**Background**

Households want an electric glass kettle in which they can watch the water, and which lifts off its corded base for pouring. It stands on a kitchen worktop and is used several times a day by left- and right-handed people. We plan to make 200,000 a year.

**Goals**

- Boil at least 1.7 L at a time, from 20 °C in no more than 8 minutes at 230 V.
- Switch off by itself at the boil, and survive being switched on empty.
- Show clearly that it is heating.
- Let the user set the jug down on its base at any angle.
- Pour with the lid on and hold back scale flakes of 1 mm and over.
- Have a lid that stays shut while pouring, yet opens with a pull of less than 25 N.
- Leave an opening at least 65 mm across for cleaning.
- Give a hand 80 mm wide at least 25 mm of finger room.

**Constraints**

- Supply: 230 V ±10 %, from an earthed outlet for a CEE 7/7 plug. The current must stay below 8 A even at the highest voltage, because other appliances share the circuit.
- Size on its base: no more than 270 mm high, and 230 mm long with the handle, leaving out the cord.
- Mass, empty and with the base: no more than 1.2 kg.
- The handle must bear one and a half times the weight of the full jug without lasting deformation.
- Water from an overfilled or tilted jug, steam and condensate must not reach live parts.
- IEC 60335-1 and IEC 60335-2-15 apply. Whatever touches the water must be fit for food contact at 100 °C.

**Design reasoning**

The current limit and the boiling time pin down the power. Heating 1.7 L by 80 K takes 1.7 × 4,186 × 80 = 569 kJ. I assume that 88 % of the heat reaches the water. Then 1,300 W needs 8.3 minutes, which is too slow, while 1,800 W draws 8.6 A at 253 V. I choose 1,500 W: 7.2 minutes, 6.5 A at 230 V and 7.2 A at 253 V.

I rate the jug at 1.8 L. With at most 1.05 kg of kettle, that makes (1.8 + 1.05) × 9.81 = 28 N. One and a half times this is 42 N, so I design the handle for 45 N.

**A jug between two limits**

A slim, straight jug 120 mm inside would need 150 mm of water depth for 1.7 L, 35 mm more than a bellied one, and would bring the kettle to 279 mm. A squat jug with a 180 mm belly would use up all 230 mm of length. I settle on a belly of 156 mm that narrows to a neck of 99 mm. It holds about 1.9 L below the collar, and the kettle stands 244 mm high.

The body is borosilicate glass, open at both ends, with eight ribs round it. Its wall is 2.2 mm and it weighs 340 g. A 3.5 mm wall would add 200 g and take the kettle past 1.2 kg.

**Getting 1,500 W through the floor**

An immersed element would be in full view, collect scale and need sealed passages through the vessel. I put the heat under a 0.5 mm stainless floor instead. The heating tube touches along a flat 6 mm wide and 223 mm long. Brazed straight to the steel it would load the water with 1,500 / 13.4 = 112 W/cm², about where steam begins to blanket the surface. A 2 mm aluminium spreader widens the hot strip to roughly 17 mm and brings this down to about 39 W/cm².

The glass stands in a channel of the floor, bedded in silicone 1.5 mm thick on each side. Over 80 K steel outgrows glass by only 0.08 mm there, so the bond is strained by 5 %.

**One neck for spout, lid, steam and handle**

The collar is plain polypropylene, since it touches the water. It outgrows the glass by 49.5 × 80 × 0.00015 = 0.6 mm. I therefore make the bond line 1.8 mm, strained by a third. It narrows to 1.3 mm at the glass's rim bead, and to 0.7 mm behind the two pockets for the lid's catches. The silicone also sets in eight 4 mm holes, so the joint holds by form as well as by adhesion.

A hinge would want the place at the back where the steam has to leave, so the lid lifts out. It leaves 75 mm clear between the throat's rear and the wall in front of the lid. Two spring legs click into the throat, and two fins turn the D-shaped lid square as it goes in. Water passes under the lid, through a removable strainer of 0.25 mm mesh and up the spout.

The steam switch could sit under the jug, fed by a tube, but that tube would stand in the glass and pierce the floor. I put the switch in the handle's top arm. Steam leaves through an 8 × 5 mm port in the collar, about 32 mm above the cold water at 1.8 L, and sweeps the switch's bimetal disc in a short duct. Some steam also escapes by the spout, so the switching time needs a test.

**Hanging the jug from both ends**

A handle fixed only to the collar would hang the water on two glued joints, one after the other. I tie the handle to the bottom as well. The load runs from the floor through studs, connector and housing into a boxed lug at the foot of the handle's spine. If the lug takes all 45 N, its two side walls, about 2 × 7.8 mm, see 45 × 6.6 / 41 = 7 MPa at the thinnest section, even with the roof ignored.

The grip is a channel open outward and closed by a screwed cover. A closed tube would force me to thread the switch leads; here they are laid in with their terminals on.

**Water outside, mains inside**

Overflow and condensate run down behind the spine and leave by two downpipes outside the housing. A silicone bead closes the joint between glass and light ring. Kerbs 2.5 mm high stand round the connector below the jug and round the socket in the base, and both housings have drains.

For docking at any angle I buy a round three-pole connector, with dry-boil thermostats that press on the spreader. A lamp board wired across the heating tube lights a clear polycarbonate ring at the glass's foot, so it shines only when the heater is live. The earth core in the base is the longest and parts last if the cord slips.

**Making 200,000 a year**

At a 40 s cycle one cavity yields a year's parts in 2,200 hours, so injection moulding with one tool per piece is enough. It asks for draft, walls near 2 mm and ribs thinner than the walls. The base's shell and cover, the bottom housing and the handle with its cover and rocker are flame-retardant polypropylene, the cord clamp is glass-filled nylon and the knob plated ABS. Floor, spreader and the three steel bands are pressed from sheet or strip. Glass, heating tube, connector, socket, switch, cord, mesh, O-ring, feet and screws are bought.

The base is built from below: band, socket, cord, clamp, cover and feet are added to the shell. For the jug, studs are pressed into the spreader, and floor, spreader and tube are brazed before any plastic is near. Glass and collar are bonded. Then come the connector, the light ring with its wet bead, the handle, the switch, the lamp board and the housing. Handle cover, rocker, strainer and lid finish it.

**Against the brief**

- Capacity: met, about 1.9 L below the collar against 1.7 L.
- Boiling time: not yet shown. It is 7.2 minutes for 1.7 L, but 8.0, the whole limit, with a tube 10 % under its rating. The tube needs a closer tolerance, and the heat losses are to be measured.
- Current: met, 7.2 A at 253 V, and 7.5 A with a tube 5 % over its rating, below 8 A. The cord has an earthed CEE 7/7 plug.
- Height and length: met, 244 and 208 mm against 270 and 230 mm.
- Mass: 1.05 kg is my design figure against 1.2 kg; the pieces and the whole cord have still to be added up.
- Docking at any angle: met, through 360 degrees.
- Cleaning opening: met, 75 mm against 65 mm.
- Scale: to be tested. The mesh is 0.25 mm, but thin flakes may slip edgeways through the gaps round its frame.
- Lid: to be tested, as is pouring with it on. I estimate 18 N to open it cold, seal friction included.
- Finger room: met, 25 mm or more over about 85 mm of height. At 90 mm above the worktop, near the lower end, the loop's inner face is 106.3 mm from the jug's axis and the spine's outer face 80.8 mm, which leaves 25.5 mm. A lower bend about 4 mm nearer the spine would give 25 mm over only about 70 mm of height, and 22 and then 18.5 mm below that.
- Handle load: to be tested. The lug's 7 MPa is well under polypropylene's yield of about 25 MPa, but leaves out sideways pull, heat and creep. These and the connector's own bosses have to be calculated first.
- Switching off, dry boil, visibility of the light, spills, food contact and both standards: to be tested.

One weak spot has to go before release: the belly stands 2 mm outside the foot, so in a fall the glass lands first, which can end in broken glass and scalds. The housing must widen until a jug that falls on its side lands on foot and collar; how far has to be worked out and drop-tested, within the limit on mass and the 230 − 208 = 22 mm of length that the handle leaves. Others stay open too. The collar isn't flame retardant, though it lies about 14 mm from the switch's body; if it fails the standard's fire tests, it needs a shield there. Over 80 K the collar closes 0.55 of the 0.7 mm of bond behind the lid's pockets, so the groove must widen there before thermal cycling. Only its screws locate the cord clamp, and the collar's mould has a steep shut-off that will need care. The model doesn't yet have the changes due before release: it still has the narrower housing and groove.

design.py (build123d, millimetres) builds the pieces and their assembly, and ends with product, the parts list, where each made piece names the folder of its shop programs. Its other words: bodies: what moves as one, the first standing still; joins: how the copies of a body hold; joints: a tree, each at 0 in the pose drawn; after: joints that move first; holds_by: the pair that keeps a setting, or hand, or load; lifts_off: kept on by its weight, or free to be pulled out; stops: copies that meet at the end of a range; cables: drawn only; order: each copy with the way it comes from, and how far; show: about six seconds of the product at work; comes_out: pulls right out; bends: pressed aside as the other moves; in_place: wound, tied or threaded where it sits; limbs: a latch, tab or flap that bends as part of its piece; carries: the load of its use; yearly: how many are made in a year; spec: the ratings, loads, sizes and flows of such a product; turn: leaves its place by turning. Part 1 of 2:

FILE: design.py
"""Cordless glass kettle, 1.8 L, 230 V 1500 W. The jug's axis is z; the spout points to -x, the handle to +x."""
from functools import cache
from itertools import accumulate, pairwise
from math import cos, dist, radians, sin, sqrt, tan

from build123d import *


WALL, RIB, DRAFT = 2, 1.4, 1
UP = (Align.CENTER, Align.CENTER, Align.MIN)
# Screws for plastics ST2.2, ST2.9 and ST3.5 as (pilot, clearance, boss, counterbore)
ST22, ST29, ST35 = (1.7, 2.5, 4.8, 5), (2.1, 3.3, 6.2, 6.5), (2.8, 4, 7.4, 7.5)
THIRDS = (60, 180, 300)
GATE_WELL = 0.7  # room for a gate's vestige, which stands up to 0.5 proud

# Steel bands; their ends are folded over behind the handle and beside the cord
BAND_T, HOOK_FLAT, HOOK_R, HOOK_LEG, NECK_HOOK_H = 0.5, 1, 0.6, 1.5, 16
BASE_BAND_GAP, FOOT_BAND_GAP, NECK_BAND_GAP = 9.5, 11, 13.5  # degrees from +x to the end of the round
BAND_PLAY = 0.3  # a band is so much narrower than its seat
EARTH_TAB_L, EARTH_TAB_Z, TAB_W = 7, 6.5, 4.8  # push-on tab at one end of the foot band

# Power base
BASE_R = 76
SEAT_R = BASE_R - BAND_T
UNDER_Z, SHELL_Z, BASE_BAND_H, DECK_Z = 1.5, 3.5, 10, 15
FOOT_COUNT, FEET_R, FOOT_D, FOOT_STEM = 6, 68.5, 10, 4  # the cord leaves between two of them
DECK_DRAIN_R, DECK_DRAIN_D, KERB_H = 42, 4, 2.5
BASE_SCREW_R, BASE_SEAT_Z = 62, 3.9
SOCKET_SCREW_R, CLAMP_X, CLAMP_PITCH, CLAMP_Z, CLAMP_T = 24, 54, 15, 5.6, 1.8
CORD_D, CORD_GRIP, OUTLET_D, SADDLE = 6.6, 5.6, 7.8, 1  # H05VV-F 3G0.75 is 6 to 7.6 across
CORD_Z, SADDLE_Z = SHELL_Z + OUTLET_D / 2, CLAMP_Z + CLAMP_T - SADDLE

# 360 degree kettle connector: earth pin, live ring, neutral ring
POST_R, POST_Z, SOCKET_Z, COUPLER_R = 16, 28, 7, 21.5
LIVE_R, NEUTRAL_R, RING_Z, EARTH_Z = 6.5, 11.5, 19, 17.5
CONTACTS = ((0, 0, EARTH_Z), (LIVE_R, -110, RING_Z), (NEUTRAL_R, 110, RING_Z))  # radius, angle, height of the tip
CONTACT_H, CONTACT_TAB = 12.5, 8
TAB_ANGLE, TAB_R, TAB_Z, LIVE_TOP, NEUTRAL_TOP, EAR_T, WASHER_T = 15, 29, 27, 34, 31, 0.8, 0.5

# Bottom housing and light
HOUSING_Z, FOOT_BAND_H, GLOW_H = 16, 24.5, 3
FOOT_BAND_Z = HOUSING_Z + WALL
GLOW_Z = FOOT_BAND_Z + FOOT_BAND_H
COUPLER_SCREW_R, HOUSING_SEAT_Z, LUG_X, LUG_Y = 31, 19, 66.5, 5.3
STAND_R, STAND_ARC, DRAIN_COUNT, DRAIN_R, DRAIN_D = 58, 36, 6, 61.5, 3
BOARD_Z, BOARD_T, BOARD_IN, BOARD_OUT, BOARD_GAP = 29.5, 1, 64, 73.2, 10.8
LED_COUNT, LED_R, PAD_R, PAD_ANGLE, PAD_HOLE = 8, 71.3, 68, 15, 1.1
BLOCK_COUNT, BLOCK_W = 8, 5
RING_BORE, RING_BEVEL_R, RING_BEVEL_H = 70.8, 73.6, 2

# Heater
FLOOR_T, FLOOR_Z, CHANNEL_Z, BOND = 0.5, 43, 37, 1.5
SPREADER_D, SPREADER_T, STUD_R, STUD_D = 112, 2, 30, 4
SPREADER_Z = FLOOR_Z - FLOOR_T - SPREADER_T
STUD_ANGLES = (0, 120, 240, 90)  # three for the coupler, and the earth stud
EARTH_LUG_L, BARREL_D = 12, 3.2
TUBE_D, TUBE_R, TUBE_GAP, TUBE_DROP, PIN_L = 10, 44, 35, 4, 10

# Glass: eight ribs, by their radii at each groove and each crest from the foot up
GLASS_T, GLASS_Z, RIB_PITCH = 2.2, 45, 17.25
SPIGOT_R, NECK_R, NECK_Z, RIM_BEAD_D = 68, 49.5, 192.4, 3.2
GROOVES = (SPIGOT_R, 75.3, 74, 71.7, 68.6, 64.3, 59.3, 53.8, NECK_R)
CRESTS = (78, 77.2, 75.3, 72.7, 69, 64.2, 59.3, 54.5)
CHANNEL_IN, CHANNEL_OUT = SPIGOT_R - GLASS_T - BOND, SPIGOT_R + BOND

# Collar
COLLAR_R, COLLAR_Z, NECK_BAND_Z, NECK_BAND_H = 53.5, 184, 187, 25.5
NECK_SEAT_R, MOUTH_Z, MOUTH_H = COLLAR_R - BAND_T, NECK_BAND_Z + NECK_BAND_H, 19
RIM = ((-76, 225.3), (-60, 229.3), (-46, 231), (-28, 230.2), (-5, 227.8), (12.5, 225.4), (32, 221.7), (57, 214.8))  # x, z
SPOUT = ((195, 52.6, 3), (204, 56.5, 14), (212.5, 61.2, 23), (220.5, 66.6, 25), (226, 72.8, 26), (232, 81, 26))  # z, reach, half width
NOTCH_W, NOTCH_Z, RIM_R, SPOUT_WALL = 43, 193.5, 0.6, 2.4
BORE_R, SHELF_Z, LEDGE_Z, LEDGE_ANGLES = 51, 196, 208, (35, 110)
NECK_GAP, KEY_D, KEY_Y, KEY_Z = 1.8, 4, (18, 34), 190  # the bond line round the glass, and the holes that key it
GROOVE_Z = NECK_Z + NECK_GAP
PORT_Z, PORT_W, PORT_H, TOP_SCREW_Y, TOP_SCREW_Z = 203.8, 8, 5, 7, 199
GROOVE_IN, GROOVE_OUT = NECK_R - GLASS_T - NECK_GAP, NECK_R + NECK_GAP
THROAT_R, DUCT_Z = GROOVE_IN - WALL, 185
BRIDGE_X, BRIDGE_Z, WINDOW_W = -34.1, 217, 47  # the wall between spout and lid
WELL = ((0.9, SHELF_Z - 2), (1.2, MOUTH_Z), (1.4, BRIDGE_Z - 2), (2.2, BRIDGE_Z))  # its play round the lid, and z

# Strainer
STRAINER_W, STRAINER_T, STRAINER_PLAY, STRAINER_DROP, GRIP_W, GRIP_H, CLICK_H = 60, 1.6, 0.15, 11, 18, 9, 1.4
PANE_COUNT, PANE_W, PANE_H, BAR_W, MESH_T, MESH_LAP = 3, 13, 20, 2.4, 0.2, 1

# Lid and knob
LID_R, LID_FLAT, LID_CORNER, LID_SEAT, KNOB_Z, KNOB_PEG_R, KNOB_PEG_D, KNOB_GATE_R = 50.2, -30.5, 8, 5, 217, 11, 3, 7.5
FIN_H, FIN_LEAD, FIN_L, FIN_Y = 9, 6, 12, 35
LEG_L, LEG_W, LEG_T, LEG_CATCH, LEG_BEND, LATCH_Z = 23.7, 12, 1.8, 1.2, 4.3, 188  # the lid's two spring legs
POCKET_W, POCKET_R, POCKET_BACK = LEG_W + 4, THROAT_R + LEG_CATCH + 0.3, 1  # their pockets in the collar
SEAL_INSET, SEAL_H, SEAL_ROOT, SEAL_GRIP, LIP_L, LIP_T = 2.2, 3.2, 1.5, 0.2, 2.4, 1.3
KNOB_R, KNOB_FOOT_R, KNOB_FOOT_H, GIRDLE_H, CROWN_H, TABLE_R, STAR_R, KNOB_ANGLE = 21, 15.5, 11, 6, 10, 10, 15.3, -18

# Handle: sections from the top root to the bottom root as inner point, outer point, height of the cover, half width, fullness
LOOP = (((48, 181), (52, 215), 7.8, 12.4, 1), ((65, 180), (70, 211.4), 7.3, 12.6, 1), ((78.5, 176.8), (88, 205.8), 6.5, 12.8, 1),
        ((89, 172.7), (103.5, 199.3), 6, 13, 0.95), ((95.7, 166.5), (114.5, 186.8), 6, 13, 0.8), ((99.7, 157), (120.7, 169), 6, 13, 0.7),
        ((103, 140), (125.5, 143), 6, 13, 0.62), ((105.5, 117), (128.3, 119), 6, 13, 0.62), ((106.4, 98), (129.4, 96), 6, 13, 0.62),
        ((105.7, 84), (127, 76), 6, 13, 0.65), ((101.5, 75), (118, 61.5), 6, 12.9, 0.7), ((91.5, 68), (102.5, 50.5), 5.8, 12.6, 0.8),
        ((79, 59.5), (89, 42), 5.5, 12.3, 0.85), ((68, 52), (77, 34.5), 5.5, 12, 0.85))
SPINE_W, SPINE_Z, HOOD_Z, HOOD_H = 27, 25.5, 214, 11
SPINE_FOOT_R, SPINE_TOP_R = 83, 60
SPINE = ((SPINE_FOOT_R, 79.5, 54), (82.6, 78.6, 71), (81, 76.8, 88), (78.3, 74, 106), (75, 70.4, 123), (71, 65.7, 140),
         (65.8, 60.8, 157), (61, 56.1, 174), (SPINE_TOP_R, COLLAR_R + 0.1, 185))  # outer radius, inner radius, z
LUG_Z, LUG_TOP, LUG_HALF, RISER_TOP, EAVES, WIRE_Z = 26.5, 35.5, 8.6, 47.5, 1.2, 42.5
APRON_FOOT, APRON_Z, DOWNPIPE_X, DOWNPIPE_Y, DOWNPIPE, DAB_ARC = 26, 46, 78.8, 10.2, (3.6, 3), 20
TAIL_W, TAIL_DRAIN, SILL_Z = 12.8, 2.5, 28
ROOTS = ((SPINE_TOP_R, 192.5), (SPINE_FOOT_R, 61.5))  # the two root plates as radius and height
PRONG_Y, PRONG_Z, PRONG_T, PRONG_H, PRONG_L, BARB = 8.2, 204.7, 1.8, 4.4, 8, 0.7
COVER_RIBS, COVER_BOSSES = (120, 92), ((114, 150), (93, 54))  # z; x and z

# Steam switch and rocker; the front of the rocker is down when the kettle is on
PIVOT, SWITCH_TILT, THROW = Vector(93.3, 0, 200.8), 22, 14
ROCKER_L, ROCKER_W, ROCKER_TOP, ROCKER_ARC, ROCKER_SKIRT, ROCKER_WALL = 34, 14, 6.8, 70, 5, 1.5
FORK_X, FORK_Z, CATCH_Z, CATCH_H, CATCH_PLAY = 104, 173.5, -3, 1.9, 0.2
NOSE_Z, NOSE_D, NOSE_L, DISC_D, ORING_X, ORING_BORE, ORING_CORD = 191.2, 10.2, 22, 7, 61.5, 8, 1.5
LEVER_L, LEVER_DROP, BARB_HALF, TERMINAL_L = 18, 6.5, 2.5, 9.5
TERMINALS = {side: Pos(10.5, side * 6.2, -13) * Rot(0, 30, 0) for side in (1, -1)}  # they point down the grip


def polar(r, angle, z=0):
    return Vector(r * cos(radians(angle)), r * sin(radians(angle)), z)


def profile(*corners):
    """A face in the xz plane from corners (r, z) or (r, z, radius)."""
    with BuildSketch(Plane.XZ) as face:
        Polygon(*[c[:2] for c in corners], align=None)
        for r, z, radius in (c for c in corners if len(c) == 3):
            fillet(face.vertices().sort_by_distance((r, z, 0))[0], radius)
    return face.sketch


def pin(d, tip, root, draft=0.6):
    """A drafted boss or core pin along z, d across at its tip."""
    length = abs(root - tip)
    return Solid.make_cone(d / 2, d / 2 + length * tan(radians(draft)), length, Plane((0, 0, tip), z_dir=(0, 0, root - tip)))


def rib(length, thick, tip, root, draft=0.6):
    """A drafted rib or slot that stands along z, length by thick at its tip."""
    grow = 2 * abs(root - tip) * tan(radians(draft))
    return Solid.make_loft([Wire.make_rect(length + g, thick + g, Plane.XY.offset(z)) for g, z in ((0, tip), (grow, root))], ruled=True)


def along_x(y, z):
    """Lays z along +x, through y and z."""
    return Pos(0, y, z) * Rot(0, 90, 0)


def band(radius, height, gap, hooks):
    """An open ring of strip whose ends are folded inward (hooks = 1) or outward (-1)."""
    with BuildPart() as part:
        with BuildSketch():
            with BuildLine():
                tips = []
                for depth in (0, BAND_T):  # the inner face, then the outer
                    ring = CenterArc((0, 0), radius + depth, gap, 360 - 2 * gap)
                    for end, way in ((0, -1), (1, 1)):
                        flat = PolarLine(ring @ end, HOOK_FLAT, direction=way * (ring % end))
                        fold = JernArc(flat @ 1, flat % 1, HOOK_R + (depth if hooks > 0 else BAND_T - depth), 90 * way * hooks)
                        tips.append(PolarLine(fold @ 1, HOOK_LEG, direction=fold % 1) @ 1)
                Line(tips[0], tips[2])
                Line(tips[1], tips[3])
            make_face()
        extrude(amount=height - BAND_PLAY, dir=(0, 0, 1))
    return part.part


def hook_places(gap):
    """The tips of the folded ends of the base band or the foot band."""
    return [Rot(0, 0, side * gap) * Pos(SEAT_R - HOOK_R - HOOK_LEG, -side * (HOOK_FLAT + HOOK_R + BAND_T / 2)) for side in (1, -1)]


# ---------------------------------------------------------------- power base
def make_base_band():
    return band(SEAT_R, BASE_BAND_H, BASE_BAND_GAP, 1)


DECK_DRAINS = [polar(DECK_DRAIN_R, a) for a in THIRDS]
FEET = PolarLocations(FEET_R, FOOT_COUNT, 180 / FOOT_COUNT).locations


def make_base_shell():
    under, lip = DECK_Z - WALL, SHELL_Z + BASE_BAND_H
    with BuildPart() as part:
        kerb = ((POST_R + 0.25, DECK_Z + KERB_H), (POST_R + 1.1, DECK_Z + KERB_H), (POST_R + 2.2, DECK_Z))  # keeps water from the socket
        revolve(profile(*kerb, (BASE_R, DECK_Z, 1), (BASE_R, lip), (SEAT_R, lip), (SEAT_R - 0.1, SHELL_Z), (SEAT_R - WALL + 0.1, SHELL_Z),
                        (SEAT_R - WALL - 0.1, under, 1), (POST_R + 0.2, under)), Axis.Z)
        with Locations(DECK_DRAINS):  # tubes that lead water from the deck through the cover, past the wiring
            add(pin(DECK_DRAIN_D + 2 * RIB, UNDER_Z, under))
            add(pin(DECK_DRAIN_D, UNDER_Z, DECK_Z), mode=Mode.SUBTRACT)
        # bosses for the cover, the socket and the cord clamp
        for places, screw, z in (([polar(BASE_SCREW_R, a) for a in THIRDS], ST29, BASE_SEAT_Z + WALL),
                                 ([polar(SOCKET_SCREW_R, a) for a in THIRDS], ST22, CLAMP_Z + CLAMP_T),
                                 ([(CLAMP_X, side * CLAMP_PITCH / 2) for side in (1, -1)], ST22, CLAMP_Z + CLAMP_T)):
            with Locations(places):
                add(pin(screw[2], z, under))
                add(pin(screw[0], under + 0.3, z), mode=Mode.SUBTRACT)
        with Locations((CLAMP_X, 0)):  # ridge that bites the cord's sheath
            add(rib(RIB, CORD_D + 2, SADDLE_Z + CORD_GRIP, under))
        with BuildSketch(Plane.YZ.offset(SEAT_R - 2 * WALL)):  # cord outlet
            with Locations((0, CORD_Z)):
                Circle(OUTLET_D / 2)
                Trapezoid(OUTLET_D + 0.4, OUTLET_D / 2 + 1, 87, align=(Align.CENTER, Align.MAX))
            make_hull()
        extrude(amount=3 * WALL, mode=Mode.SUBTRACT)
        with Locations(hook_places(BASE_BAND_GAP)):
            add(rib(6, 1.6, lip, SHELL_Z), mode=Mode.SUBTRACT)
    return part.part


def make_base_cover():
    with BuildPart() as part:
        revolve(profile((0, UNDER_Z), (BASE_R - 0.2, UNDER_Z, 1.2), (BASE_R - 0.2, SHELL_Z), (0, SHELL_Z)), Axis.Z)
        spigot = SEAT_R - WALL - 0.2
        revolve(profile((spigot - RIB, SHELL_Z), (spigot, SHELL_Z), (spigot - 0.2, SHELL_Z + 2), (spigot - RIB + 0.1, SHELL_Z + 2)).rotate(Axis.Z, 12), Axis.Z, 336)
        with Locations([polar(BASE_SCREW_R, a) for a in THIRDS]):
            add(pin(ST29[3] + 2 * WALL - 0.5, BASE_SEAT_Z + WALL, SHELL_Z))
            add(pin(ST29[3], BASE_SEAT_Z, UNDER_Z), mode=Mode.SUBTRACT)
            Hole(ST29[1] / 2)
        with Locations(FEET):
            Hole(FOOT_STEM / 2)
        with Locations(DECK_DRAINS):
            Hole(DECK_DRAIN_D / 2 + RIB + 0.4)
        with PolarLocations(POST_R - 4, 3, THIRDS[0]):  # drains under the socket
            Hole(1.25)
    return part.part


def make_cord_clamp():
    with BuildPart() as part:
        with BuildSketch():
            SlotCenterToCenter(CLAMP_PITCH, 7, rotation=90)
        extrude(amount=CLAMP_T, taper=DRAFT)
        add(rib(6.6, CLAMP_PITCH - 6, -1.2, 0, 3))  # stiffens the bar between the screw heads
        with Locations((0, 0, CLAMP_T - SADDLE + OUTLET_D / 2)):  # saddle for the cord
            Cylinder(OUTLET_D / 2, 8, rotation=(0, 90, 0), mode=Mode.SUBTRACT)
        with GridLocations(0, CLAMP_PITCH, 1, 2):
            Hole(ST22[1] / 2)
    return part.part


def make_socket_contact():
    with BuildPart() as part:
        extrude(profile((-0.6, 0), (0.6, 0), (0.6, 0.5 - CONTACT_H), (CONTACT_TAB, 0.5 - CONTACT_H), (CONTACT_TAB, -CONTACT_H), (-0.6, -CONTACT_H)), 1.2, both=True)
    return part.part


CONTACT_PLACES = [Rot(0, 0, angle) * Pos(r, 0, z) for r, angle, z in CONTACTS]


def make_socket():
    with BuildPart() as part:
        revolve(profile((0, SOCKET_Z), (POST_R + 2, SOCKET_Z), (POST_R + 2, DECK_Z - WALL), (POST_R, DECK_Z - WALL), (POST_R, POST_Z, 2), (0, POST_Z)), Axis.Z)
        with Locations([Rot(0, 0, a) * Pos(SOCKET_SCREW_R, 0, CLAMP_Z) for a in THIRDS]):
            with Locations((-2.5, 0)):
                Box(12, 7, CLAMP_T, align=UP)
            Hole(ST22[1] / 2)
        for r, _, _ in CONTACTS:
            inner, outer = max(r - 1, 0), max(r + 1, 1.6)
            revolve(profile((inner, EARTH_Z - 1), (outer, EARTH_Z - 1), (outer, POST_Z), (inner, POST_Z)), Axis.Z, mode=Mode.SUBTRACT)
        with Locations(CONTACT_PLACES):
            add(make_socket_contact(), mode=Mode.SUBTRACT)
    return part.part


PLUG_R, PLUG_L = 18.5, 58


def make_plug():
    with BuildPart() as part:  # CEE 7/7: pins 4.8 x 19, 19 apart
        revolve(profile((0, 0), (4, 0), (5.5, 16), (12, 22, 4), (15, 38), (PLUG_R, 40, 1), (PLUG_R, PLUG_L, 1), (0, PLUG_L)), Axis.Z)
        with Locations((0, 9.5, PLUG_L), (0, -9.5, PLUG_L)):
            Cylinder(2.4, 19, align=UP)
        fillet(part.edges().group_by(Axis.Z)[-1], 2)
        with Locations((0, 0, PLUG_L)):  # grooves of the side earth contacts, and the hole for a socket's earth pin
            with GridLocations(2 * PLUG_R, 0, 2, 1):
                Box(5, 4, 32, mode=Mode.SUBTRACT)
            with Locations((10, 0)):
                Hole(2.75, 16)
    return part.part


# ---------------------------------------------------------------- heater and vessel
def floor_section():
    t = FLOOR_T
    return profile((0, FLOOR_Z), (CHANNEL_IN, FLOOR_Z, 3 + t), (CHANNEL_IN, CHANNEL_Z, 2), (CHANNEL_OUT, CHANNEL_Z, 2), (CHANNEL_OUT, FLOOR_Z), (CHANNEL_OUT + t, FLOOR_Z),
                   (CHANNEL_OUT + t, CHANNEL_Z - t, 2 + t), (CHANNEL_IN - t, CHANNEL_Z - t, 2 + t), (CHANNEL_IN - t, FLOOR_Z - t, 3), (0, FLOOR_Z - t))


def make_floor():
    with BuildPart() as part:
        revolve(floor_section(), Axis.Z)
    return part.part


def make_spreader():
    with BuildPart() as part:
        Cylinder(SPREADER_D / 2, SPREADER_T, align=UP)
        with Locations([polar(STUD_R, a) for a in STUD_ANGLES]):
            Hole(STUD_D / 2)
    return part.part


def make_heating_tube():
    with BuildPart() as part:  # flattened where it is brazed on, with a terminal pin at each cold end
        with BuildSketch(Plane.XZ.rotated((0, 0, TUBE_GAP))):
            with Locations((TUBE_R, -TUBE_DROP)):
                Circle(TUBE_D / 2)
            split(bisect_by=Plane.XZ)
        revolve(axis=Axis.Z, revolution_arc=360 - 2 * TUBE_GAP)
        for side in (1, -1):
            with Locations(Rot(0, 0, side * TUBE_GAP) * Pos(TUBE_R, 0, -TUBE_DROP) * Rot(side * 90, 0, 0)):
                Cylinder(3, 3, align=UP)
                Cylinder(1, PIN_L, align=UP)
    return part.part


@cache
def glass_section():
    with BuildSketch(Plane.XZ) as face:
        with BuildLine() as outside:
            grooves = [(r, GLASS_Z + k * RIB_PITCH) for k, r in enumerate(GROOVES)]
            Line((SPIGOT_R, CHANNEL_Z + BOND), grooves[0])
            for low, crest, high in zip(grooves, CRESTS, grooves[1:]):
                ThreePointArc(low, (crest, low[1] + RIB_PITCH / 2), high)
            Line(grooves[-1], (NECK_R, NECK_Z))
            Polyline((NECK_R, NECK_Z), (0, NECK_Z), (0, CHANNEL_Z + BOND), (SPIGOT_R, CHANNEL_Z + BOND))
        make_face()
        fillet([face.vertices().sort_by_distance((*g, 0))[0] for g in grooves], 2.5)
        ribbed = Wire([e for e in face.edges() if min(v.X for v in e.vertices()) > 0])
    inside = ribbed.offset_2d(GLASS_T, side=Side.LEFT, closed=False)
    ends = [Edge.make_line(*(min((w @ 0, w @ 1), key=lambda p: way * p.Y) for w in (ribbed, inside))) for way in (1, -1)]
    bead = Face(Wire.make_circle(RIM_BEAD_D / 2, Plane((NECK_R - GLASS_T / 2, NECK_Z - 1.2, 0))))  # the fire-polished rim
    with BuildSketch(Plane.XZ) as wall:
        add([Face(Wire([*ribbed.edges(), *inside.edges(), *ends])), bead])
    return wall.sketch


def make_glass():
    with BuildPart() as part:
        revolve(glass_section(), Axis.Z)
    return part.part


def make_floor_seal():
    with BuildPart() as part:
        revolve(profile((CHANNEL_IN - 1, FLOOR_Z), (CHANNEL_IN, FLOOR_Z - 2), (CHANNEL_IN, CHANNEL_Z, 2), (CHANNEL_OUT, CHANNEL_Z, 2), (CHANNEL_OUT, FLOOR_Z)), Axis.Z)
        revolve(glass_section(), Axis.Z, mode=Mode.SUBTRACT)
    return part.part

def make_ring_seal():
    top, rim = GLOW_Z + GLOW_H, CHANNEL_OUT + FLOOR_T
    with BuildPart() as part:  # a closed bead between glass and light ring, which keeps drips out of the housing
        revolve(profile((SPIGOT_R - 1, FLOOR_Z), (rim, FLOOR_Z), (rim, GLOW_Z), (RING_BORE, GLOW_Z), (RING_BORE, top - RING_BEVEL_H), (RING_BEVEL_R, top),
                        (RING_BEVEL_R, top + 2.5), (SPIGOT_R, top + 0.5)), Axis.Z)
        # it is laid thicker behind the spine: the handle's flame-treated apron is pushed into it, and it sheds the water outward over the apron's edge
        dab = profile((RING_BEVEL_R, top), (SEAT_R, top, 0.5), (SEAT_R, GLOW_Z), (BASE_R + 1, GLOW_Z), (BASE_R + RIB, RISER_TOP + 1), (SEAT_R, RISER_TOP + 3), (RING_BEVEL_R, top + 2.5))
        add(revolve(dab.rotate(Axis.Z, -DAB_ARC / 2), Axis.Z, DAB_ARC, mode=Mode.PRIVATE) - make_handle())
        revolve(glass_section(), Axis.Z, mode=Mode.SUBTRACT)
    return part.part

def neck_groove():
    return profile((GROOVE_IN - 0.05, COLLAR_Z), (GROOVE_OUT + 0.05, COLLAR_Z), (GROOVE_OUT - 0.05, GROOVE_Z, 0.8), (GROOVE_IN + 0.05, GROOVE_Z, 0.8))


def neck_keys(way):
    """Holes through the groove's outer wall, under the band, in the rear half (way = 1) or the front (-1)."""
    return [along_x(side * y, KEY_Z) * pin(KEY_D, way * sqrt((NECK_R - 0.5) ** 2 - y**2), way * COLLAR_R) for y in KEY_Y for side in (1, -1)]


def pocket_backs():
    """Two lands on the groove's inner wall, which keep the wet adhesive out of the pockets for the lid's legs."""
    with BuildPart() as part:
        add(pin(2 * (POCKET_R + POCKET_BACK), COLLAR_Z, SHELF_Z - 1))
        Cylinder(THROAT_R + 1, SHELF_Z, align=UP, mode=Mode.SUBTRACT)
        add(rib(POCKET_W + 2 * WALL, 2 * COLLAR_R, COLLAR_Z, SHELF_Z), mode=Mode.INTERSECT)
    return part.part


def make_neck_seal():
    with BuildPart() as part:  # it sets round the glass's bead and in the collar's holes, and so locks the two together
        add(neck_keys(1) + neck_keys(-1))
        Cylinder(NECK_SEAT_R - 0.2, MOUTH_Z, align=UP, mode=Mode.INTERSECT)
        revolve(neck_groove(), Axis.Z)
        add(pocket_backs(), mode=Mode.SUBTRACT)
        revolve(glass_section(), Axis.Z, mode=Mode.SUBTRACT)
    return part.part


# ---------------------------------------------------------------- coupler, housing and light
def contact_ring(radius, top_z):
    top, tab, drop = top_z - RING_Z, TAB_Z - RING_Z, POST_R + 3
    with BuildPart() as part:  # its push-on tab 4.8 x 0.8 lies under the heating tube's level and points into its gap
        Cylinder(radius + 0.4, top + 0.4, align=UP)
        Hole(radius - 0.4)
        extrude(profile((radius, top - 0.4), (drop - 0.4, top - 0.4), (drop - 0.4, tab - 0.4), (TAB_R, tab - 0.4), (TAB_R, tab + 0.4), (drop + 0.4, tab + 0.4),
                        (drop + 0.4, top + 0.4), (radius, top + 0.4)), TAB_W / 2, both=True)
    return part.part


def make_live_ring():
    return contact_ring(LIVE_R, LIVE_TOP)


def make_neutral_ring():
    return contact_ring(NEUTRAL_R, NEUTRAL_TOP)


def make_coupler_plate():
    with BuildPart() as part:  # carries the dry-boil discs and the earth pin
        with BuildSketch():
            Circle(COUPLER_R + 2)
            with PolarLocations(STUD_R - 5, 3):
                SlotCenterToCenter(10, 10)
            with PolarLocations(STUD_R, 3):
                Circle(STUD_D / 2 + 0.25, mode=Mode.SUBTRACT)
        extrude(amount=-EAR_T)
        extrude(Face(Wire.make_circle(1.2)), SPREADER_Z - EARTH_Z, dir=(0, 0, -1))
    return part.part


LIVE_PLACE, NEUTRAL_PLACE = (Pos(0, 0, RING_Z) * Rot(0, 0, side * TAB_ANGLE) for side in (-1, 1))


def make_coupler():
    top, boss_z = SPREADER_Z - EAR_T, HOUSING_SEAT_Z + WALL
    with BuildPart() as part:
        revolve(profile((1.2, top), (COUPLER_R, top), (COUPLER_R, HOUSING_Z + 0.5), (POST_R + 3, HOUSING_Z + 0.5), (POST_R + 0.3, HOUSING_Z + 3),
                        (POST_R + 0.3, POST_Z + 0.5), (1.2, POST_Z + 0.5)), Axis.Z)
        with Locations([Rot(0, 0, a) * Pos(COUPLER_SCREW_R, 0, boss_z) for a in THIRDS]):
            Cylinder(3.5, 11, align=UP)
            with Locations((-6, 0, 6)):
                Box(10, 4, 9)
            Cylinder(ST29[0] / 2, 9, align=UP, mode=Mode.SUBTRACT)
        add([LIVE_PLACE * make_live_ring(), NEUTRAL_PLACE * make_neutral_ring()], mode=Mode.SUBTRACT)
    return part.part


BAND_TAB = hook_places(FOOT_BAND_GAP)[0] * Pos(-EARTH_TAB_L, 0, EARTH_TAB_Z)


def make_foot_band():
    with BuildPart() as part:
        add(band(SEAT_R, FOOT_BAND_H, FOOT_BAND_GAP, 1))
        with Locations(BAND_TAB):  # takes the band's earth lead
            Box(EARTH_TAB_L + 0.5, BAND_T, TAB_W, align=(Align.MIN, Align.CENTER, Align.CENTER))
    return part.part


BLOCKS = [Rot(0, 0, k * 360 / BLOCK_COUNT) for k in range(1, BLOCK_COUNT)]  # the eighth falls behind the handle


def lug_pad(d, tip, root):
    """A drafted pad or pocket round both of the lug's screws, d across at its tip."""
    with BuildPart() as part:
        with BuildSketch(Plane((LUG_X, 0, tip))):
            SlotCenterToCenter(2 * LUG_Y, d, rotation=90)
        extrude(amount=abs(root - tip), dir=(0, 0, root - tip), taper=-DRAFT)
    return part.part


COUPLER_SCREWS = [polar(COUPLER_SCREW_R, a) for a in THIRDS]
LUG_SCREWS = [Vector(LUG_X, side * LUG_Y) for side in (1, -1)]


def make_housing():
    floor, inner, hole, pad_d = HOUSING_Z + WALL, SEAT_R - WALL - 0.2, COUPLER_R + 0.3, ST29[3] + 2 * WALL - 0.5
    with BuildPart() as part:
        kerb = ((hole + RIB + 0.1, floor), (hole + RIB - 0.1, floor + KERB_H), (hole + 0.1, floor + KERB_H), (hole, floor))  # keeps water from the coupler
        revolve(profile((hole, HOUSING_Z), (BASE_R, HOUSING_Z, 1.2), (BASE_R, floor), (SEAT_R, floor), (SEAT_R - 0.35, GLOW_Z), (inner + 0.35, GLOW_Z),
                        (inner, floor, 1), *kerb), Axis.Z)
        # arcs that the jug stands on; the drains lie outside them
        arc = profile((STAND_R - 0.8, HOUSING_Z), (STAND_R - 0.5, DECK_Z), (STAND_R + 0.5, DECK_Z), (STAND_R + 0.8, HOUSING_Z))
        for k in range(DRAIN_COUNT):
            revolve(arc.rotate(Axis.Z, k * 360 / DRAIN_COUNT - STAND_ARC / 2), Axis.Z, STAND_ARC)
        with PolarLocations(DRAIN_R, DRAIN_COUNT, 180 / DRAIN_COUNT):
            Hole(DRAIN_D / 2)
        with Locations([block * Pos((BOARD_IN + inner + 1) / 2, 0) for block in BLOCKS]):  # ribs under the lamp board
            add(rib(inner + 1 - BOARD_IN, RIB - 0.2, BOARD_Z, floor))
        with Locations([(inner - 1.8, side * (BOARD_GAP - 1)) for side in (1, -1)]):  # cheeks that key the board and the light ring
            add(rib(3.6, RIB - 0.2, LUG_TOP, floor))
        with Locations(COUPLER_SCREWS):
            add(pin(pad_d, HOUSING_SEAT_Z + WALL, floor))
            add(pin(ST29[3], HOUSING_SEAT_Z, HOUSING_Z), mode=Mode.SUBTRACT)
        add(lug_pad(pad_d, HOUSING_SEAT_Z + WALL, floor))
        add(lug_pad(ST29[3], HOUSING_SEAT_Z, HOUSING_Z), mode=Mode.SUBTRACT)
        with Locations(COUPLER_SCREWS + LUG_SCREWS):
            Hole(ST29[1] / 2)
        with Locations(hook_places(FOOT_BAND_GAP)):
            add(rib(6, 1.6, floor, GLOW_Z), mode=Mode.SUBTRACT)
        with Locations((SEAT_R - 1, 0)):  # way in for the handle's lug, with a sill that stands in its tunnel
            add(rib(4.6, 2 * LUG_HALF + 0.9, LUG_Z - 0.3, GLOW_Z) - rib(6, TAIL_W, SILL_Z, SPINE_Z), mode=Mode.SUBTRACT)
        with Locations((LUG_X, LUG_Y + 2, HOUSING_SEAT_Z + WALL)):  # groove that clears the lug's gate scar
            Box(3.2, 2.6, 2 * GATE_WELL, mode=Mode.SUBTRACT)
    return part.part


def make_lamp_board():
    with BuildPart() as part:
        with BuildSketch():
            Circle(BOARD_OUT)
            Circle(BOARD_IN, mode=Mode.SUBTRACT)
            Rectangle(2 * BOARD_OUT, 2 * BOARD_GAP, align=(Align.MIN, Align.CENTER), mode=Mode.SUBTRACT)
            with Locations([polar(PAD_R, side * PAD_ANGLE) for side in (1, -1)]):
                Circle(PAD_HOLE / 2, mode=Mode.SUBTRACT)
        extrude(amount=BOARD_T)
    return part.part


def make_light_ring():
    board = BOARD_Z + BOARD_T - GLOW_Z
    with BuildPart() as part:  # its skirt leads the light up from the LEDs, and its bevel is the bed of the ring seal
        revolve(profile((RING_BORE + 0.2, board + 2), (BOARD_OUT - 0.1, board + 2), (BOARD_OUT + 0.1, 0), (SEAT_R, 0), (SEAT_R, GLOW_H, 0.5), (RING_BEVEL_R, GLOW_H),
                        (RING_BORE, GLOW_H - RING_BEVEL_H), (RING_BORE, 0)), Axis.Z)
        with Locations([block * Pos(SEAT_R - 0.3, 0) for block in BLOCKS]):
            Box(1.6, BLOCK_W, GLOW_H, align=UP)
        with Locations([block * Pos(RING_BORE + 1.25, 0) for block in BLOCKS]):  # toes that hold the board down
            add(rib(1.6, 4, board, board + 2))
        with Locations((SEAT_R, 0)):  # the skirt is notched over the handle's lug
            add(rib(20, 2 * BOARD_GAP - 0.3, LUG_TOP + 1 - GLOW_Z, board), mode=Mode.SUBTRACT)
    return part.part


# ---------------------------------------------------------------- collar
def spout(inset):
    """The V of the spout; inset moves it back by a wall."""
    sections = []
    for z, reach, half in SPOUT:
        root = -sqrt((COLLAR_R - 1) ** 2 - half**2)
        kite = Wire.make_polygon([(x + inset, y, z) for x, y in ((-30, 0), (root, half), (-reach, 0), (root, -half))])
        sections.append(kite.fillet_2d(5, [kite.vertices().sort_by(Axis.X)[0]]))
    return Solid.make_loft(sections)


def above_rim(drop=0):
    """All that lies above the collar's sloping rim."""
    with BuildPart() as part:
        with BuildSketch(Plane.XZ.offset(-100)):
            with BuildLine():
                rim = Spline([(x, z - drop) for x, z in RIM])
                Polyline(rim @ 1, (120, (rim @ 1).Y), (120, 280), (-120, 280), (-120, (rim @ 0).Y), rim @ 0)
            make_face()
        extrude(amount=200, dir=(0, -1, 0))
    return part.part


TOP_SCREWS = [along_x(side * TOP_SCREW_Y, TOP_SCREW_Z) for side in (1, -1)]


def steam_port():
    with BuildPart() as part:
        with BuildSketch(Plane.YZ.offset(BORE_R - 0.5)):
            with Locations((0, PORT_Z)):
                SlotOverall(PORT_W, PORT_H)
        extrude(amount=4)
    return part.part


def mouth(radius, flare, inset):
    """The collar above the band as a full body: a slight cone, blended into the spout."""
    with BuildPart() as part:
        add(spout(inset))
        with Locations((0, 0, MOUTH_Z)):
            Box(200, 200, MOUTH_H, align=UP, mode=Mode.INTERSECT)
            Cone(radius, radius + flare, MOUTH_H, align=UP)
        fillet([e for e in part.edges() if e.bounding_box().size.Z > MOUTH_H / 2 and abs(e.center().Y) > 10], 15 + inset)
    return part.part


def steam_duct(wall, bottom, taper):
    """The duct down the collar's back, larger by wall."""
    with BuildPart() as part:
        with BuildSketch(Plane.YZ.offset(BORE_R + 0.5)) as outline:
            with Locations((0, bottom)):
                Rectangle(PORT_W + 2 * wall, PORT_Z + PORT_H / 2 + wall - bottom, align=(Align.CENTER, Align.MIN))
            fillet(outline.vertices().group_by(Axis.Y)[-1], PORT_H / 2 + wall)
        extrude(amount=SPINE_TOP_R - BORE_R, taper=taper)
    return part.part


def spout_window():
    return Pos(BRIDGE_X, 0) * rib(8, WINDOW_W, LEDGE_Z, SHELF_Z - 2)


def bridge():
    """The wall between spout and lid, blended into the bore. A lid that is the wrong way round stays on top of it."""
    with BuildPart() as part:
        with Locations((0, 0, SHELF_Z - 1)):
            Cylinder(BORE_R + 1, BRIDGE_Z - SHELF_Z + 1, align=UP)
        split(bisect_by=Plane((BRIDGE_X, 0, SHELF_Z), z_dir=(cos(radians(0.6)), 0, -sin(radians(0.6)))))
        split(bisect_by=Plane.YZ.offset(LID_FLAT + LID_CORNER), keep=Keep.BOTTOM)
        loft([lid_outline(-play, z) for play, z in WELL], ruled=True, mode=Mode.SUBTRACT)
        add(spout_window(), mode=Mode.SUBTRACT)
    return part.part


def make_collar():
    with BuildPart() as top:
        add(mouth(COLLAR_R, 0.9, 0))
        add([mouth(BORE_R + 0.3, 1.1, SPOUT_WALL), above_rim()], mode=Mode.SUBTRACT)
        fillet(top.faces().filter_by(GeomType.EXTRUSION).edges(), RIM_R)
    with BuildPart() as part:
        revolve(profile((0, COLLAR_Z), (COLLAR_R, COLLAR_Z, 1), (COLLAR_R, NECK_BAND_Z), (NECK_SEAT_R, NECK_BAND_Z), (NECK_SEAT_R, MOUTH_Z), (0, MOUTH_Z)), Axis.Z)
        add(spout(0).split(Plane.XY.offset(MOUTH_Z), Keep.BOTTOM))
        revolve(profile((0, COLLAR_Z), (THROAT_R + 0.2, COLLAR_Z), (THROAT_R, SHELF_Z - 1), (THROAT_R + 1, SHELF_Z), (BORE_R, SHELF_Z), (BORE_R + 0.3, MOUTH_Z), (0, MOUTH_Z)),
                Axis.Z, mode=Mode.SUBTRACT)
        add(spout(SPOUT_WALL).split(Plane.XY.offset(SHELF_Z + 0.5)), mode=Mode.SUBTRACT)
        add(top.part)
        add(bridge())
        revolve(neck_groove(), Axis.Z, mode=Mode.SUBTRACT)  # groove for the glass
        add(neck_keys(1) + neck_keys(-1), mode=Mode.SUBTRACT)
        add(pocket_backs())
        add(rib(POCKET_W, 2 * COLLAR_R, LATCH_Z, COLLAR_Z) & pin(2 * POCKET_R, LATCH_Z, COLLAR_Z), mode=Mode.SUBTRACT)  # pockets for the noses of the lid's legs
        # four ribs that are the lid's ledge, and the two guides of the strainer
        with Locations([Rot(0, 0, side * a) * Pos(BORE_R - 1.7, 0) for a in LEDGE_ANGLES for side in (1, -1)]):
            add(rib(4.6, RIB - 0.2, LEDGE_Z, SHELF_Z))
        with Locations([(BRIDGE_X - STRAINER_T - 2 * STRAINER_PLAY - RIB / 2, side * (STRAINER_W / 2 + 2)) for side in (1, -1)]):
            add(rib(RIB - 0.2, 9, LEDGE_Z, SHELF_Z))
        # bosses for the handle's screws, blind toward the water
        with Locations([(BORE_R - 2.2, side * TOP_SCREW_Y) for side in (1, -1)]):
            add(rib(5.6, ST29[2] - 0.4, TOP_SCREW_Z + 3, SHELF_Z - 0.5))
        # the root plate of the handle closes the duct: steam sweeps the switch's disc, and water falls past it and runs down behind the spine
        with BuildPart(mode=Mode.PRIVATE) as bosses:
            with Locations(TOP_SCREWS):
                add(pin(ST29[2], SPINE_TOP_R - WALL, BORE_R + 0.5))
            add(steam_duct(RIB + 0.1, DUCT_Z, 0.6))
            add(steam_duct(0.1, COLLAR_Z, -0.6), mode=Mode.SUBTRACT)
            Cylinder(SPINE_TOP_R - WALL, MOUTH_Z, align=UP, mode=Mode.INTERSECT)
        add(bosses.part)
        with Locations(TOP_SCREWS):
            add(pin(ST29[0], BORE_R - 3, SPINE_TOP_R), mode=Mode.SUBTRACT)
        add(steam_port(), mode=Mode.SUBTRACT)
    return part.part


def make_neck_band():
    with BuildPart() as part:
        add(band(NECK_SEAT_R, NECK_BAND_H, NECK_BAND_GAP, -1))
        with BuildSketch(Plane.YZ.offset(-COLLAR_R - 1)) as notch:  # for the spout
            Polygon((0, NOTCH_Z - NECK_BAND_Z), (NOTCH_W / 2, NECK_BAND_H), (-NOTCH_W / 2, NECK_BAND_H), align=None)
            fillet(notch.vertices().sort_by(Axis.Y)[0], 2)
        extrude(amount=10, dir=(1, 0, 0), mode=Mode.SUBTRACT)
        with BuildSketch(Plane.XY.offset(NECK_HOOK_H)):  # the ends are folded only below the handle's hood
            Polygon((0, 0), polar(2 * COLLAR_R, -NECK_BAND_GAP), polar(2 * COLLAR_R, NECK_BAND_GAP), align=None)
        extrude(amount=NECK_BAND_H, mode=Mode.SUBTRACT)
    return part.part


PANE_Z = LEDGE_Z - SHELF_Z - 0.7 - PANE_H / 2


def make_strainer_mesh():
    with BuildPart() as part:  # 0.25 mm openings, half of its area; the weave is left off
        with Locations((-STRAINER_T / 2, 0, PANE_Z)):
            Box(MESH_T, PANE_COUNT * (PANE_W + BAR_W) - BAR_W + 2 * MESH_LAP, PANE_H + 2 * MESH_LAP)
    return part.part


def make_strainer():
    back, top, catch = BRIDGE_X - STRAINER_PLAY, BRIDGE_Z - SHELF_Z, LEDGE_Z - SHELF_Z + 0.2
    reach = THROAT_R - 0.3
    with BuildPart() as foot:  # closes the throat in front of the frame
        extrude(profile((-0.5, -STRAINER_DROP), (-0.5, RIB + 0.2 - STRAINER_DROP), (-10, RIB + 0.1 - STRAINER_DROP), (-10, 0.1 - STRAINER_DROP)), STRAINER_W / 2, both=True)
        with Locations((-back, 0)):
            Cylinder(reach, 3 * STRAINER_DROP, mode=Mode.INTERSECT)
        add(Box(30, 2 * sqrt(reach**2 - (back - STRAINER_T) ** 2), 3 * STRAINER_DROP, mode=Mode.PRIVATE), mode=Mode.INTERSECT)
    with BuildPart() as part:  # origin on its back, where its shoulders stand on the collar's shelf
        with BuildSketch(Plane.YZ) as frame:
            for width, low, high in ((foot.part.bounding_box().size.Y, -STRAINER_DROP, 1), (STRAINER_W, 0, top), (GRIP_W, 0, top + GRIP_H)):
                with Locations((0, low)):
                    Rectangle(width, high - low, align=(Align.CENTER, Align.MIN))
            fillet(frame.vertices().filter_by(lambda v: v.Y > 1), 3)
            with Locations((0, PANE_Z)), GridLocations(PANE_W + BAR_W, 0, PANE_COUNT, 1):
                RectangleRounded(PANE_W, PANE_H, 1, mode=Mode.SUBTRACT)
        extrude(amount=-STRAINER_T)
        add(foot.part)
        with Locations(along_x(0, top + GRIP_H - 1.5)):  # ridge on the pull tab
            add(rib(RIB - 0.2, GRIP_W - 6, -STRAINER_T - 1.2, -STRAINER_T))
        # two catches click under the collar's bridge; the frame bows between its guides to let them by
        for side in (1, -1):
            ramp = profile((0, catch), (CLICK_H, catch - CLICK_H), (CLICK_H, catch - CLICK_H - 0.6), (0, catch - 3 * CLICK_H))
            extrude(ramp.moved(Pos(0, side * (PANE_W + BAR_W) / 2)), BAR_W / 2 - 0.2, both=True)
        add(make_strainer_mesh(), mode=Mode.SUBTRACT)
    return part.part


# ---------------------------------------------------------------- lid
def lid_outline(inset, z):
    """The lid in plan, smaller all round by inset: round, with a flat that leaves the spout's throat open."""
    with BuildSketch(Plane.XY.offset(z)) as outline:
        Circle(LID_R - inset)
        split(bisect_by=Plane.YZ.offset(LID_FLAT + inset))
        fillet(outline.vertices().group_by(Axis.X)[0], LID_CORNER - inset)
    return outline.sketch


def lid_ring(outer, inner, z):
    return lid_outline(outer, z) - lid_outline(inner, z)


def make_lid_plate():
    top = KNOB_Z - WALL - LEDGE_Z
    with BuildPart() as fin:
        extrude(profile((0.1, 0.8), (0.1, 0), (FIN_LEAD, -FIN_H, 1), (FIN_L - 2, -FIN_H, 1), (FIN_L, 0.8)), WALL, both=True)
        add(rib(3 * FIN_L, RIB, -FIN_H, 1), mode=Mode.INTERSECT)
    outer, nose, edge = THROAT_R - 0.3, THROAT_R + LEG_CATCH, LATCH_Z - LEDGE_Z - CATCH_PLAY
    with BuildPart() as leg:  # its nose clicks into a pocket in the collar's throat: a ramp of 35 degrees going in, and of 55 coming out
        section = profile((outer - LEG_T, 1), (outer, 1), (outer, edge + 0.3), (nose, edge - 0.75), (nose, edge - 1.2), (outer - 0.1, -LEG_L), (outer - LEG_T + 0.35, -LEG_L))
        revolve(section.rotate(Axis.Z, -15), Axis.Z, 30)
        add(rib(3 * LID_R, LEG_W, -LEG_L, 1), mode=Mode.INTERSECT)
    with BuildPart() as part:
        extrude(lid_outline(0, 0), WALL)
        fillet(part.edges().group_by(Axis.Z)[0], 0.8)
        extrude(lid_ring(SEAL_INSET, SEAL_INSET + 1.6, WALL), SEAL_H, taper=0.6)  # the seal's seat
        add(pin(ST35[3] + 3.6, top, WALL))
        add(pin(ST35[3], LID_SEAT, 0), mode=Mode.SUBTRACT)
        Hole(ST35[1] / 2)
        with Locations([(LID_FLAT, side * FIN_Y) for side in (1, -1)]):  # they slide down the bridge and turn the lid square
            add(fin.part)
        with PolarLocations(0, 2, 90):
            add(leg.part)
    return part.part

def make_lid_seal():
    root = SEAL_INSET - SEAL_ROOT
    with BuildPart() as part:  # 40 Shore A, drawn free: the bore folds the lip in by a sixth of the seal's width
        extrude(lid_ring(root - LIP_L, root, (SEAL_H - LIP_T) / 2), LIP_T)
        fillet([edge for face in part.faces().filter_by(Plane.XY) for edge in face.outer_wire().edges()], 0.35)
        extrude(lid_ring(root, SEAL_INSET + SEAL_GRIP, 0), SEAL_H)
    return part.part


LID_TOP_Z = LEDGE_Z + WALL + SEAL_H


def dome(radius, edge, middle):
    """A full body on z = 0, flat under the knob and falling to its edge."""
    with BuildPart() as part:
        with BuildSketch(Plane.XZ):
            with BuildLine():
                arc = TangentArc((KNOB_FOOT_R + 1, middle), (radius, edge), tangent=(1, 0))
                Polyline(arc @ 1, (radius, 0), (0, 0), (0, middle), arc @ 0)
            make_face()
        revolve(axis=Axis.Z)
    return part.part

def make_lid_top():
    top, spigot = KNOB_Z - LID_TOP_Z, SEAL_INSET + 1.85
    with BuildPart() as hollow:
        extrude(lid_outline(spigot + RIB, 0), top)
        add(dome(LID_R - spigot, 0.2, top - WALL), mode=Mode.INTERSECT)
    with BuildPart() as part:  # a shallow dome, sunk in the collar
        extrude(lid_outline(0, 0), top)
        add(dome(LID_R + 0.5, WALL - 0.4, top), mode=Mode.INTERSECT)
        add(hollow.part, mode=Mode.SUBTRACT)
        extrude(lid_ring(spigot, spigot + RIB, 0), -1.5)
        Hole(ST35[1] / 2)
        with PolarLocations(KNOB_PEG_R, 2, KNOB_ANGLE + 90):  # pegs that keep the knob from turning its screw loose
            add(pin(KNOB_PEG_D, top + WALL, top))
        with PolarLocations(KNOB_GATE_R, 2, KNOB_ANGLE):  # wells that clear the knob foot's gate scar, either way round
            add(pin(3.5, top - GATE_WELL, top, 30), mode=Mode.SUBTRACT)
    return part.part


def make_knob_foot():
    with BuildPart() as part:
        for z, radius in ((0, KNOB_FOOT_R), (KNOB_FOOT_H, KNOB_R)):
            with BuildSketch(Plane.XY.offset(z)):
                RegularPolygon(radius, 8)
        loft(ruled=True)
        with BuildSketch(Plane.XY.offset(KNOB_FOOT_H)):  # spigot for the crown
            RegularPolygon(KNOB_R - 2.5, 8)
        extrude(amount=1.5, taper=3)
        for z, radius in ((WALL, KNOB_FOOT_R - 1.3), (KNOB_FOOT_H - 3, KNOB_R - 4), (KNOB_FOOT_H + 1.5, KNOB_R - 3.8)):
            with BuildSketch(Plane.XY.offset(z)):
                RegularPolygon(radius, 8)
        loft(ruled=True, mode=Mode.SUBTRACT)
        add(pin(ST35[2], KNOB_FOOT_H, WALL))
        add(pin(ST35[1], KNOB_FOOT_H, 0), mode=Mode.SUBTRACT)
        with PolarLocations(KNOB_PEG_R, 2, 90):  # for the lid's pegs
            Hole(KNOB_PEG_D / 2 + 0.2)
    return part.part


def make_knob_crown():
    top, girdle_r = GIRDLE_H + CROWN_H, KNOB_R - 0.15
    star_z = top - CROWN_H * (STAR_R * cos(radians(22.5)) - TABLE_R) / (girdle_r - TABLE_R)
    foot, girdle, star, table = ([polar(r, 45 * k + turn, z) for k in range(8)] for r, turn, z in
                                 ((KNOB_R, 0, 0), (girdle_r, 0, GIRDLE_H), (STAR_R, 22.5, star_z), (TABLE_R, 0, top)))
    facets = [foot, table]
    for k in range(-1, 7):  # cut like a brilliant: girdle, triangle, kite and star facets
        facets += [(foot[k], foot[k + 1], girdle[k + 1], girdle[k]), (girdle[k], girdle[k + 1], star[k]),
                   (girdle[k], star[k], table[k], star[k - 1]), (star[k], table[k + 1], table[k])]
    with BuildPart() as part:
        add(Solid(Shell([Face(Wire.make_polygon(facet)) for facet in facets])))
        with BuildSketch():  # hollow, with a boss for the screw
            RegularPolygon(KNOB_R - 2.2, 8)
        extrude(amount=GIRDLE_H - 1, taper=DRAFT, mode=Mode.SUBTRACT)
        revolve(profile((0, GIRDLE_H - 1), (KNOB_R - 3.9, GIRDLE_H - 1), (KNOB_R - 4.1, GIRDLE_H + 1), (STAR_R - 2.6, star_z - 1), (TABLE_R - 0.7, top - WALL), (0, top - WALL)),
                Axis.Z, mode=Mode.SUBTRACT)
        add(pin(ST35[2] - 0.4, 0, top - WALL))
        add(pin(ST35[0], top - WALL, 0, 0.5), mode=Mode.SUBTRACT)
        with Locations((KNOB_GATE_R, 0)):  # gate peg: its tip hangs free in the hollow of the foot
            add(pin(WALL, 0, top - WALL))
    return part.part


# ---------------------------------------------------------------- handle
def arch(foot, crown, half, full):
    """A U across y: open end at foot, closed end at crown; full runs from 0.6 (oval) to 1 (squarish)."""
    rise, y = (crown - foot) * 3.2 / (full + 2), Vector(0, 1, 0)
    shoulder = half - 0.07 * full * rise.length
    side = ((half, 0), (shoulder, full), (shoulder * full, 1))
    curve = Edge.make_bezier(*[foot + y * w + rise * h for w, h in side], *[foot - y * w + rise * h for w, h in side[::-1]])
    return Wire([curve, Edge.make_line(curve @ 1, curve @ 0)])


@cache
def loop_rows(count=27):
    """Evenly spaced sections as inner point, point on the cover's seam, outer point, outward direction, half width and fullness."""
    run = [0, *accumulate(dist(a[1], b[1]) for a, b in pairwise(LOOP))]
    curves = [Edge.make_spline([Vector(*row[point], row[size]) for row in LOOP], parameters=run) for point, size in ((0, 3), (1, 2), (1, 4))]
    rows = []
    for k in range(count):
        (xi, zi, half), (xo, zo, cap_h), (_, _, full) = (curve.geom_adaptor().Value(run[-1] * k / (count - 1)).Coord() for curve in curves)
        inner, outer = Vector(xi, 0, zi), Vector(xo, 0, zo)
        out = (outer - inner).normalized()
        rows.append((inner, outer - out * cap_h, outer, out, half, full))
    return rows


@cache
def channel(inset):
    """The handle's loop up to a little past the seam, smaller all round by inset."""
    return Solid.make_loft([arch(seam + out * (1.5 + inset / 2), inner + out * inset, half - inset, full) for inner, seam, _, out, half, full in loop_rows()])


@cache
def cap(inset):
    """The cover from a little inside the seam, smaller all round by inset."""
    return Solid.make_loft([arch(seam - out * (1 + inset / 2), outer - out * inset, half - inset, 0.9) for _, seam, outer, out, half, _ in loop_rows()])


@cache
def beyond_seam():
    """All that lies on the cover's side of the seam."""
    with BuildPart() as part:
        with BuildSketch(Plane.XZ.offset(-60)):
            with BuildLine():
                seam = Spline([(row[1].X, row[1].Z) for row in loop_rows()])
                Polyline(seam @ 1, ((seam @ 1).X, -20), (180, -20), (180, 260), ((seam @ 0).X, 260), seam @ 0)
            make_face()
        extrude(amount=120, dir=(0, -1, 0))
    return part.part


@cache
def within_spine(column, grow=0):
    """The round body inside the spine's outer (column 0) or inner (column 1) face."""
    points = [(row[column] + grow, row[2]) for row in SPINE]
    tail = [(points[0][0], 0)] if column == 0 else [(points[0][0], GLASS_Z + 7), (BASE_R + 0.2 + grow, GLASS_Z + 1), (BASE_R + 0.2 + grow, 0)]
    with BuildPart() as part:
        with BuildSketch(Plane.XZ):
            with BuildLine():
                Spline(points, tangents=((0, 1), (0, 1)))
                Polyline(points[0], *tail, (0, 0), (0, 250), (points[-1][0], 250), points[-1])
            make_face()
        revolve(axis=Axis.Z)
    return part.part.rotate(Axis.Z, 180)


def spine_outline(x, inset, bottom):
    """The spine as seen from behind, at x."""
    half, shoulder = SPINE_W / 2 - inset, HOOD_Z - HOOD_H
    hood = arch(Vector(x, 0, shoulder), Vector(x, 0, HOOD_Z - inset), half, 0.95).edges().filter_by(GeomType.LINE, reverse=True)
    return Wire([*hood, *Wire.make_polygon([(x, half, shoulder), (x, half, bottom + 0.5), (x, 0, bottom), (x, -half, bottom + 0.5), (x, -half, shoulder)], close=False).edges()])


def spine_strip(inset, bottom, taper=0):
    return Solid.make_loft([spine_outline(45, inset, bottom), spine_outline(90, inset + taper, bottom)], ruled=True)


def gable(front, ridge, eaves=EAVES):
    """A body with a pitched roof, from front to the spine's back wall."""
    sections = []
    for x in (front, SPINE_FOOT_R - 1.4):
        half, top = (size + (x - LUG_X) * tan(radians(DRAFT)) for size in (LUG_HALF, ridge))
        sections.append(Wire.make_polygon([(x, -half, LUG_Z), (x, half, LUG_Z), (x, half, top - eaves), (x, 0, top), (x, -half, top - eaves)]))
    return Solid.make_loft(sections, ruled=True)


LUG_CEILING, RISER_CEILING = LUG_TOP - 2.8, RISER_TOP - 2.6


def tunnel():
    """The leads' way through the lug. It is open below and through the spine, so they are laid in with their receptacles on."""
    dam, rise, back, step = BOARD_OUT + 0.3 + RIB, BASE_R + 0.3 + RIB, SPINE_FOOT_R + 1, GLOW_Z - WALL
    with BuildPart() as part:
        extrude(profile((LUG_X + 3.2, SPINE_Z), (back, SPINE_Z), (back, RISER_CEILING), (rise + 0.1, RISER_CEILING), (rise, step), (dam + 0.1, step), (dam, LUG_CEILING),
                        (LUG_X + 3.3, LUG_CEILING)), LUG_HALF, both=True)
        add(rib(4 * BASE_R, TAIL_W + 0.2, RISER_TOP, SPINE_Z), mode=Mode.INTERSECT)
        with Locations((LUG_X, 0)):
            add(rib(10, 2 * LUG_Y - ST29[2] - 0.3, LUG_CEILING, LUG_Z))
    return part.part


def downpipes():
    """They lead condensate and overflow through the apron, on both sides of the lug and outside the housing."""
    return [Pos(DOWNPIPE_X, side * DOWNPIPE_Y) * rib(*DOWNPIPE, APRON_Z, SPINE_Z) for side in (1, -1)]
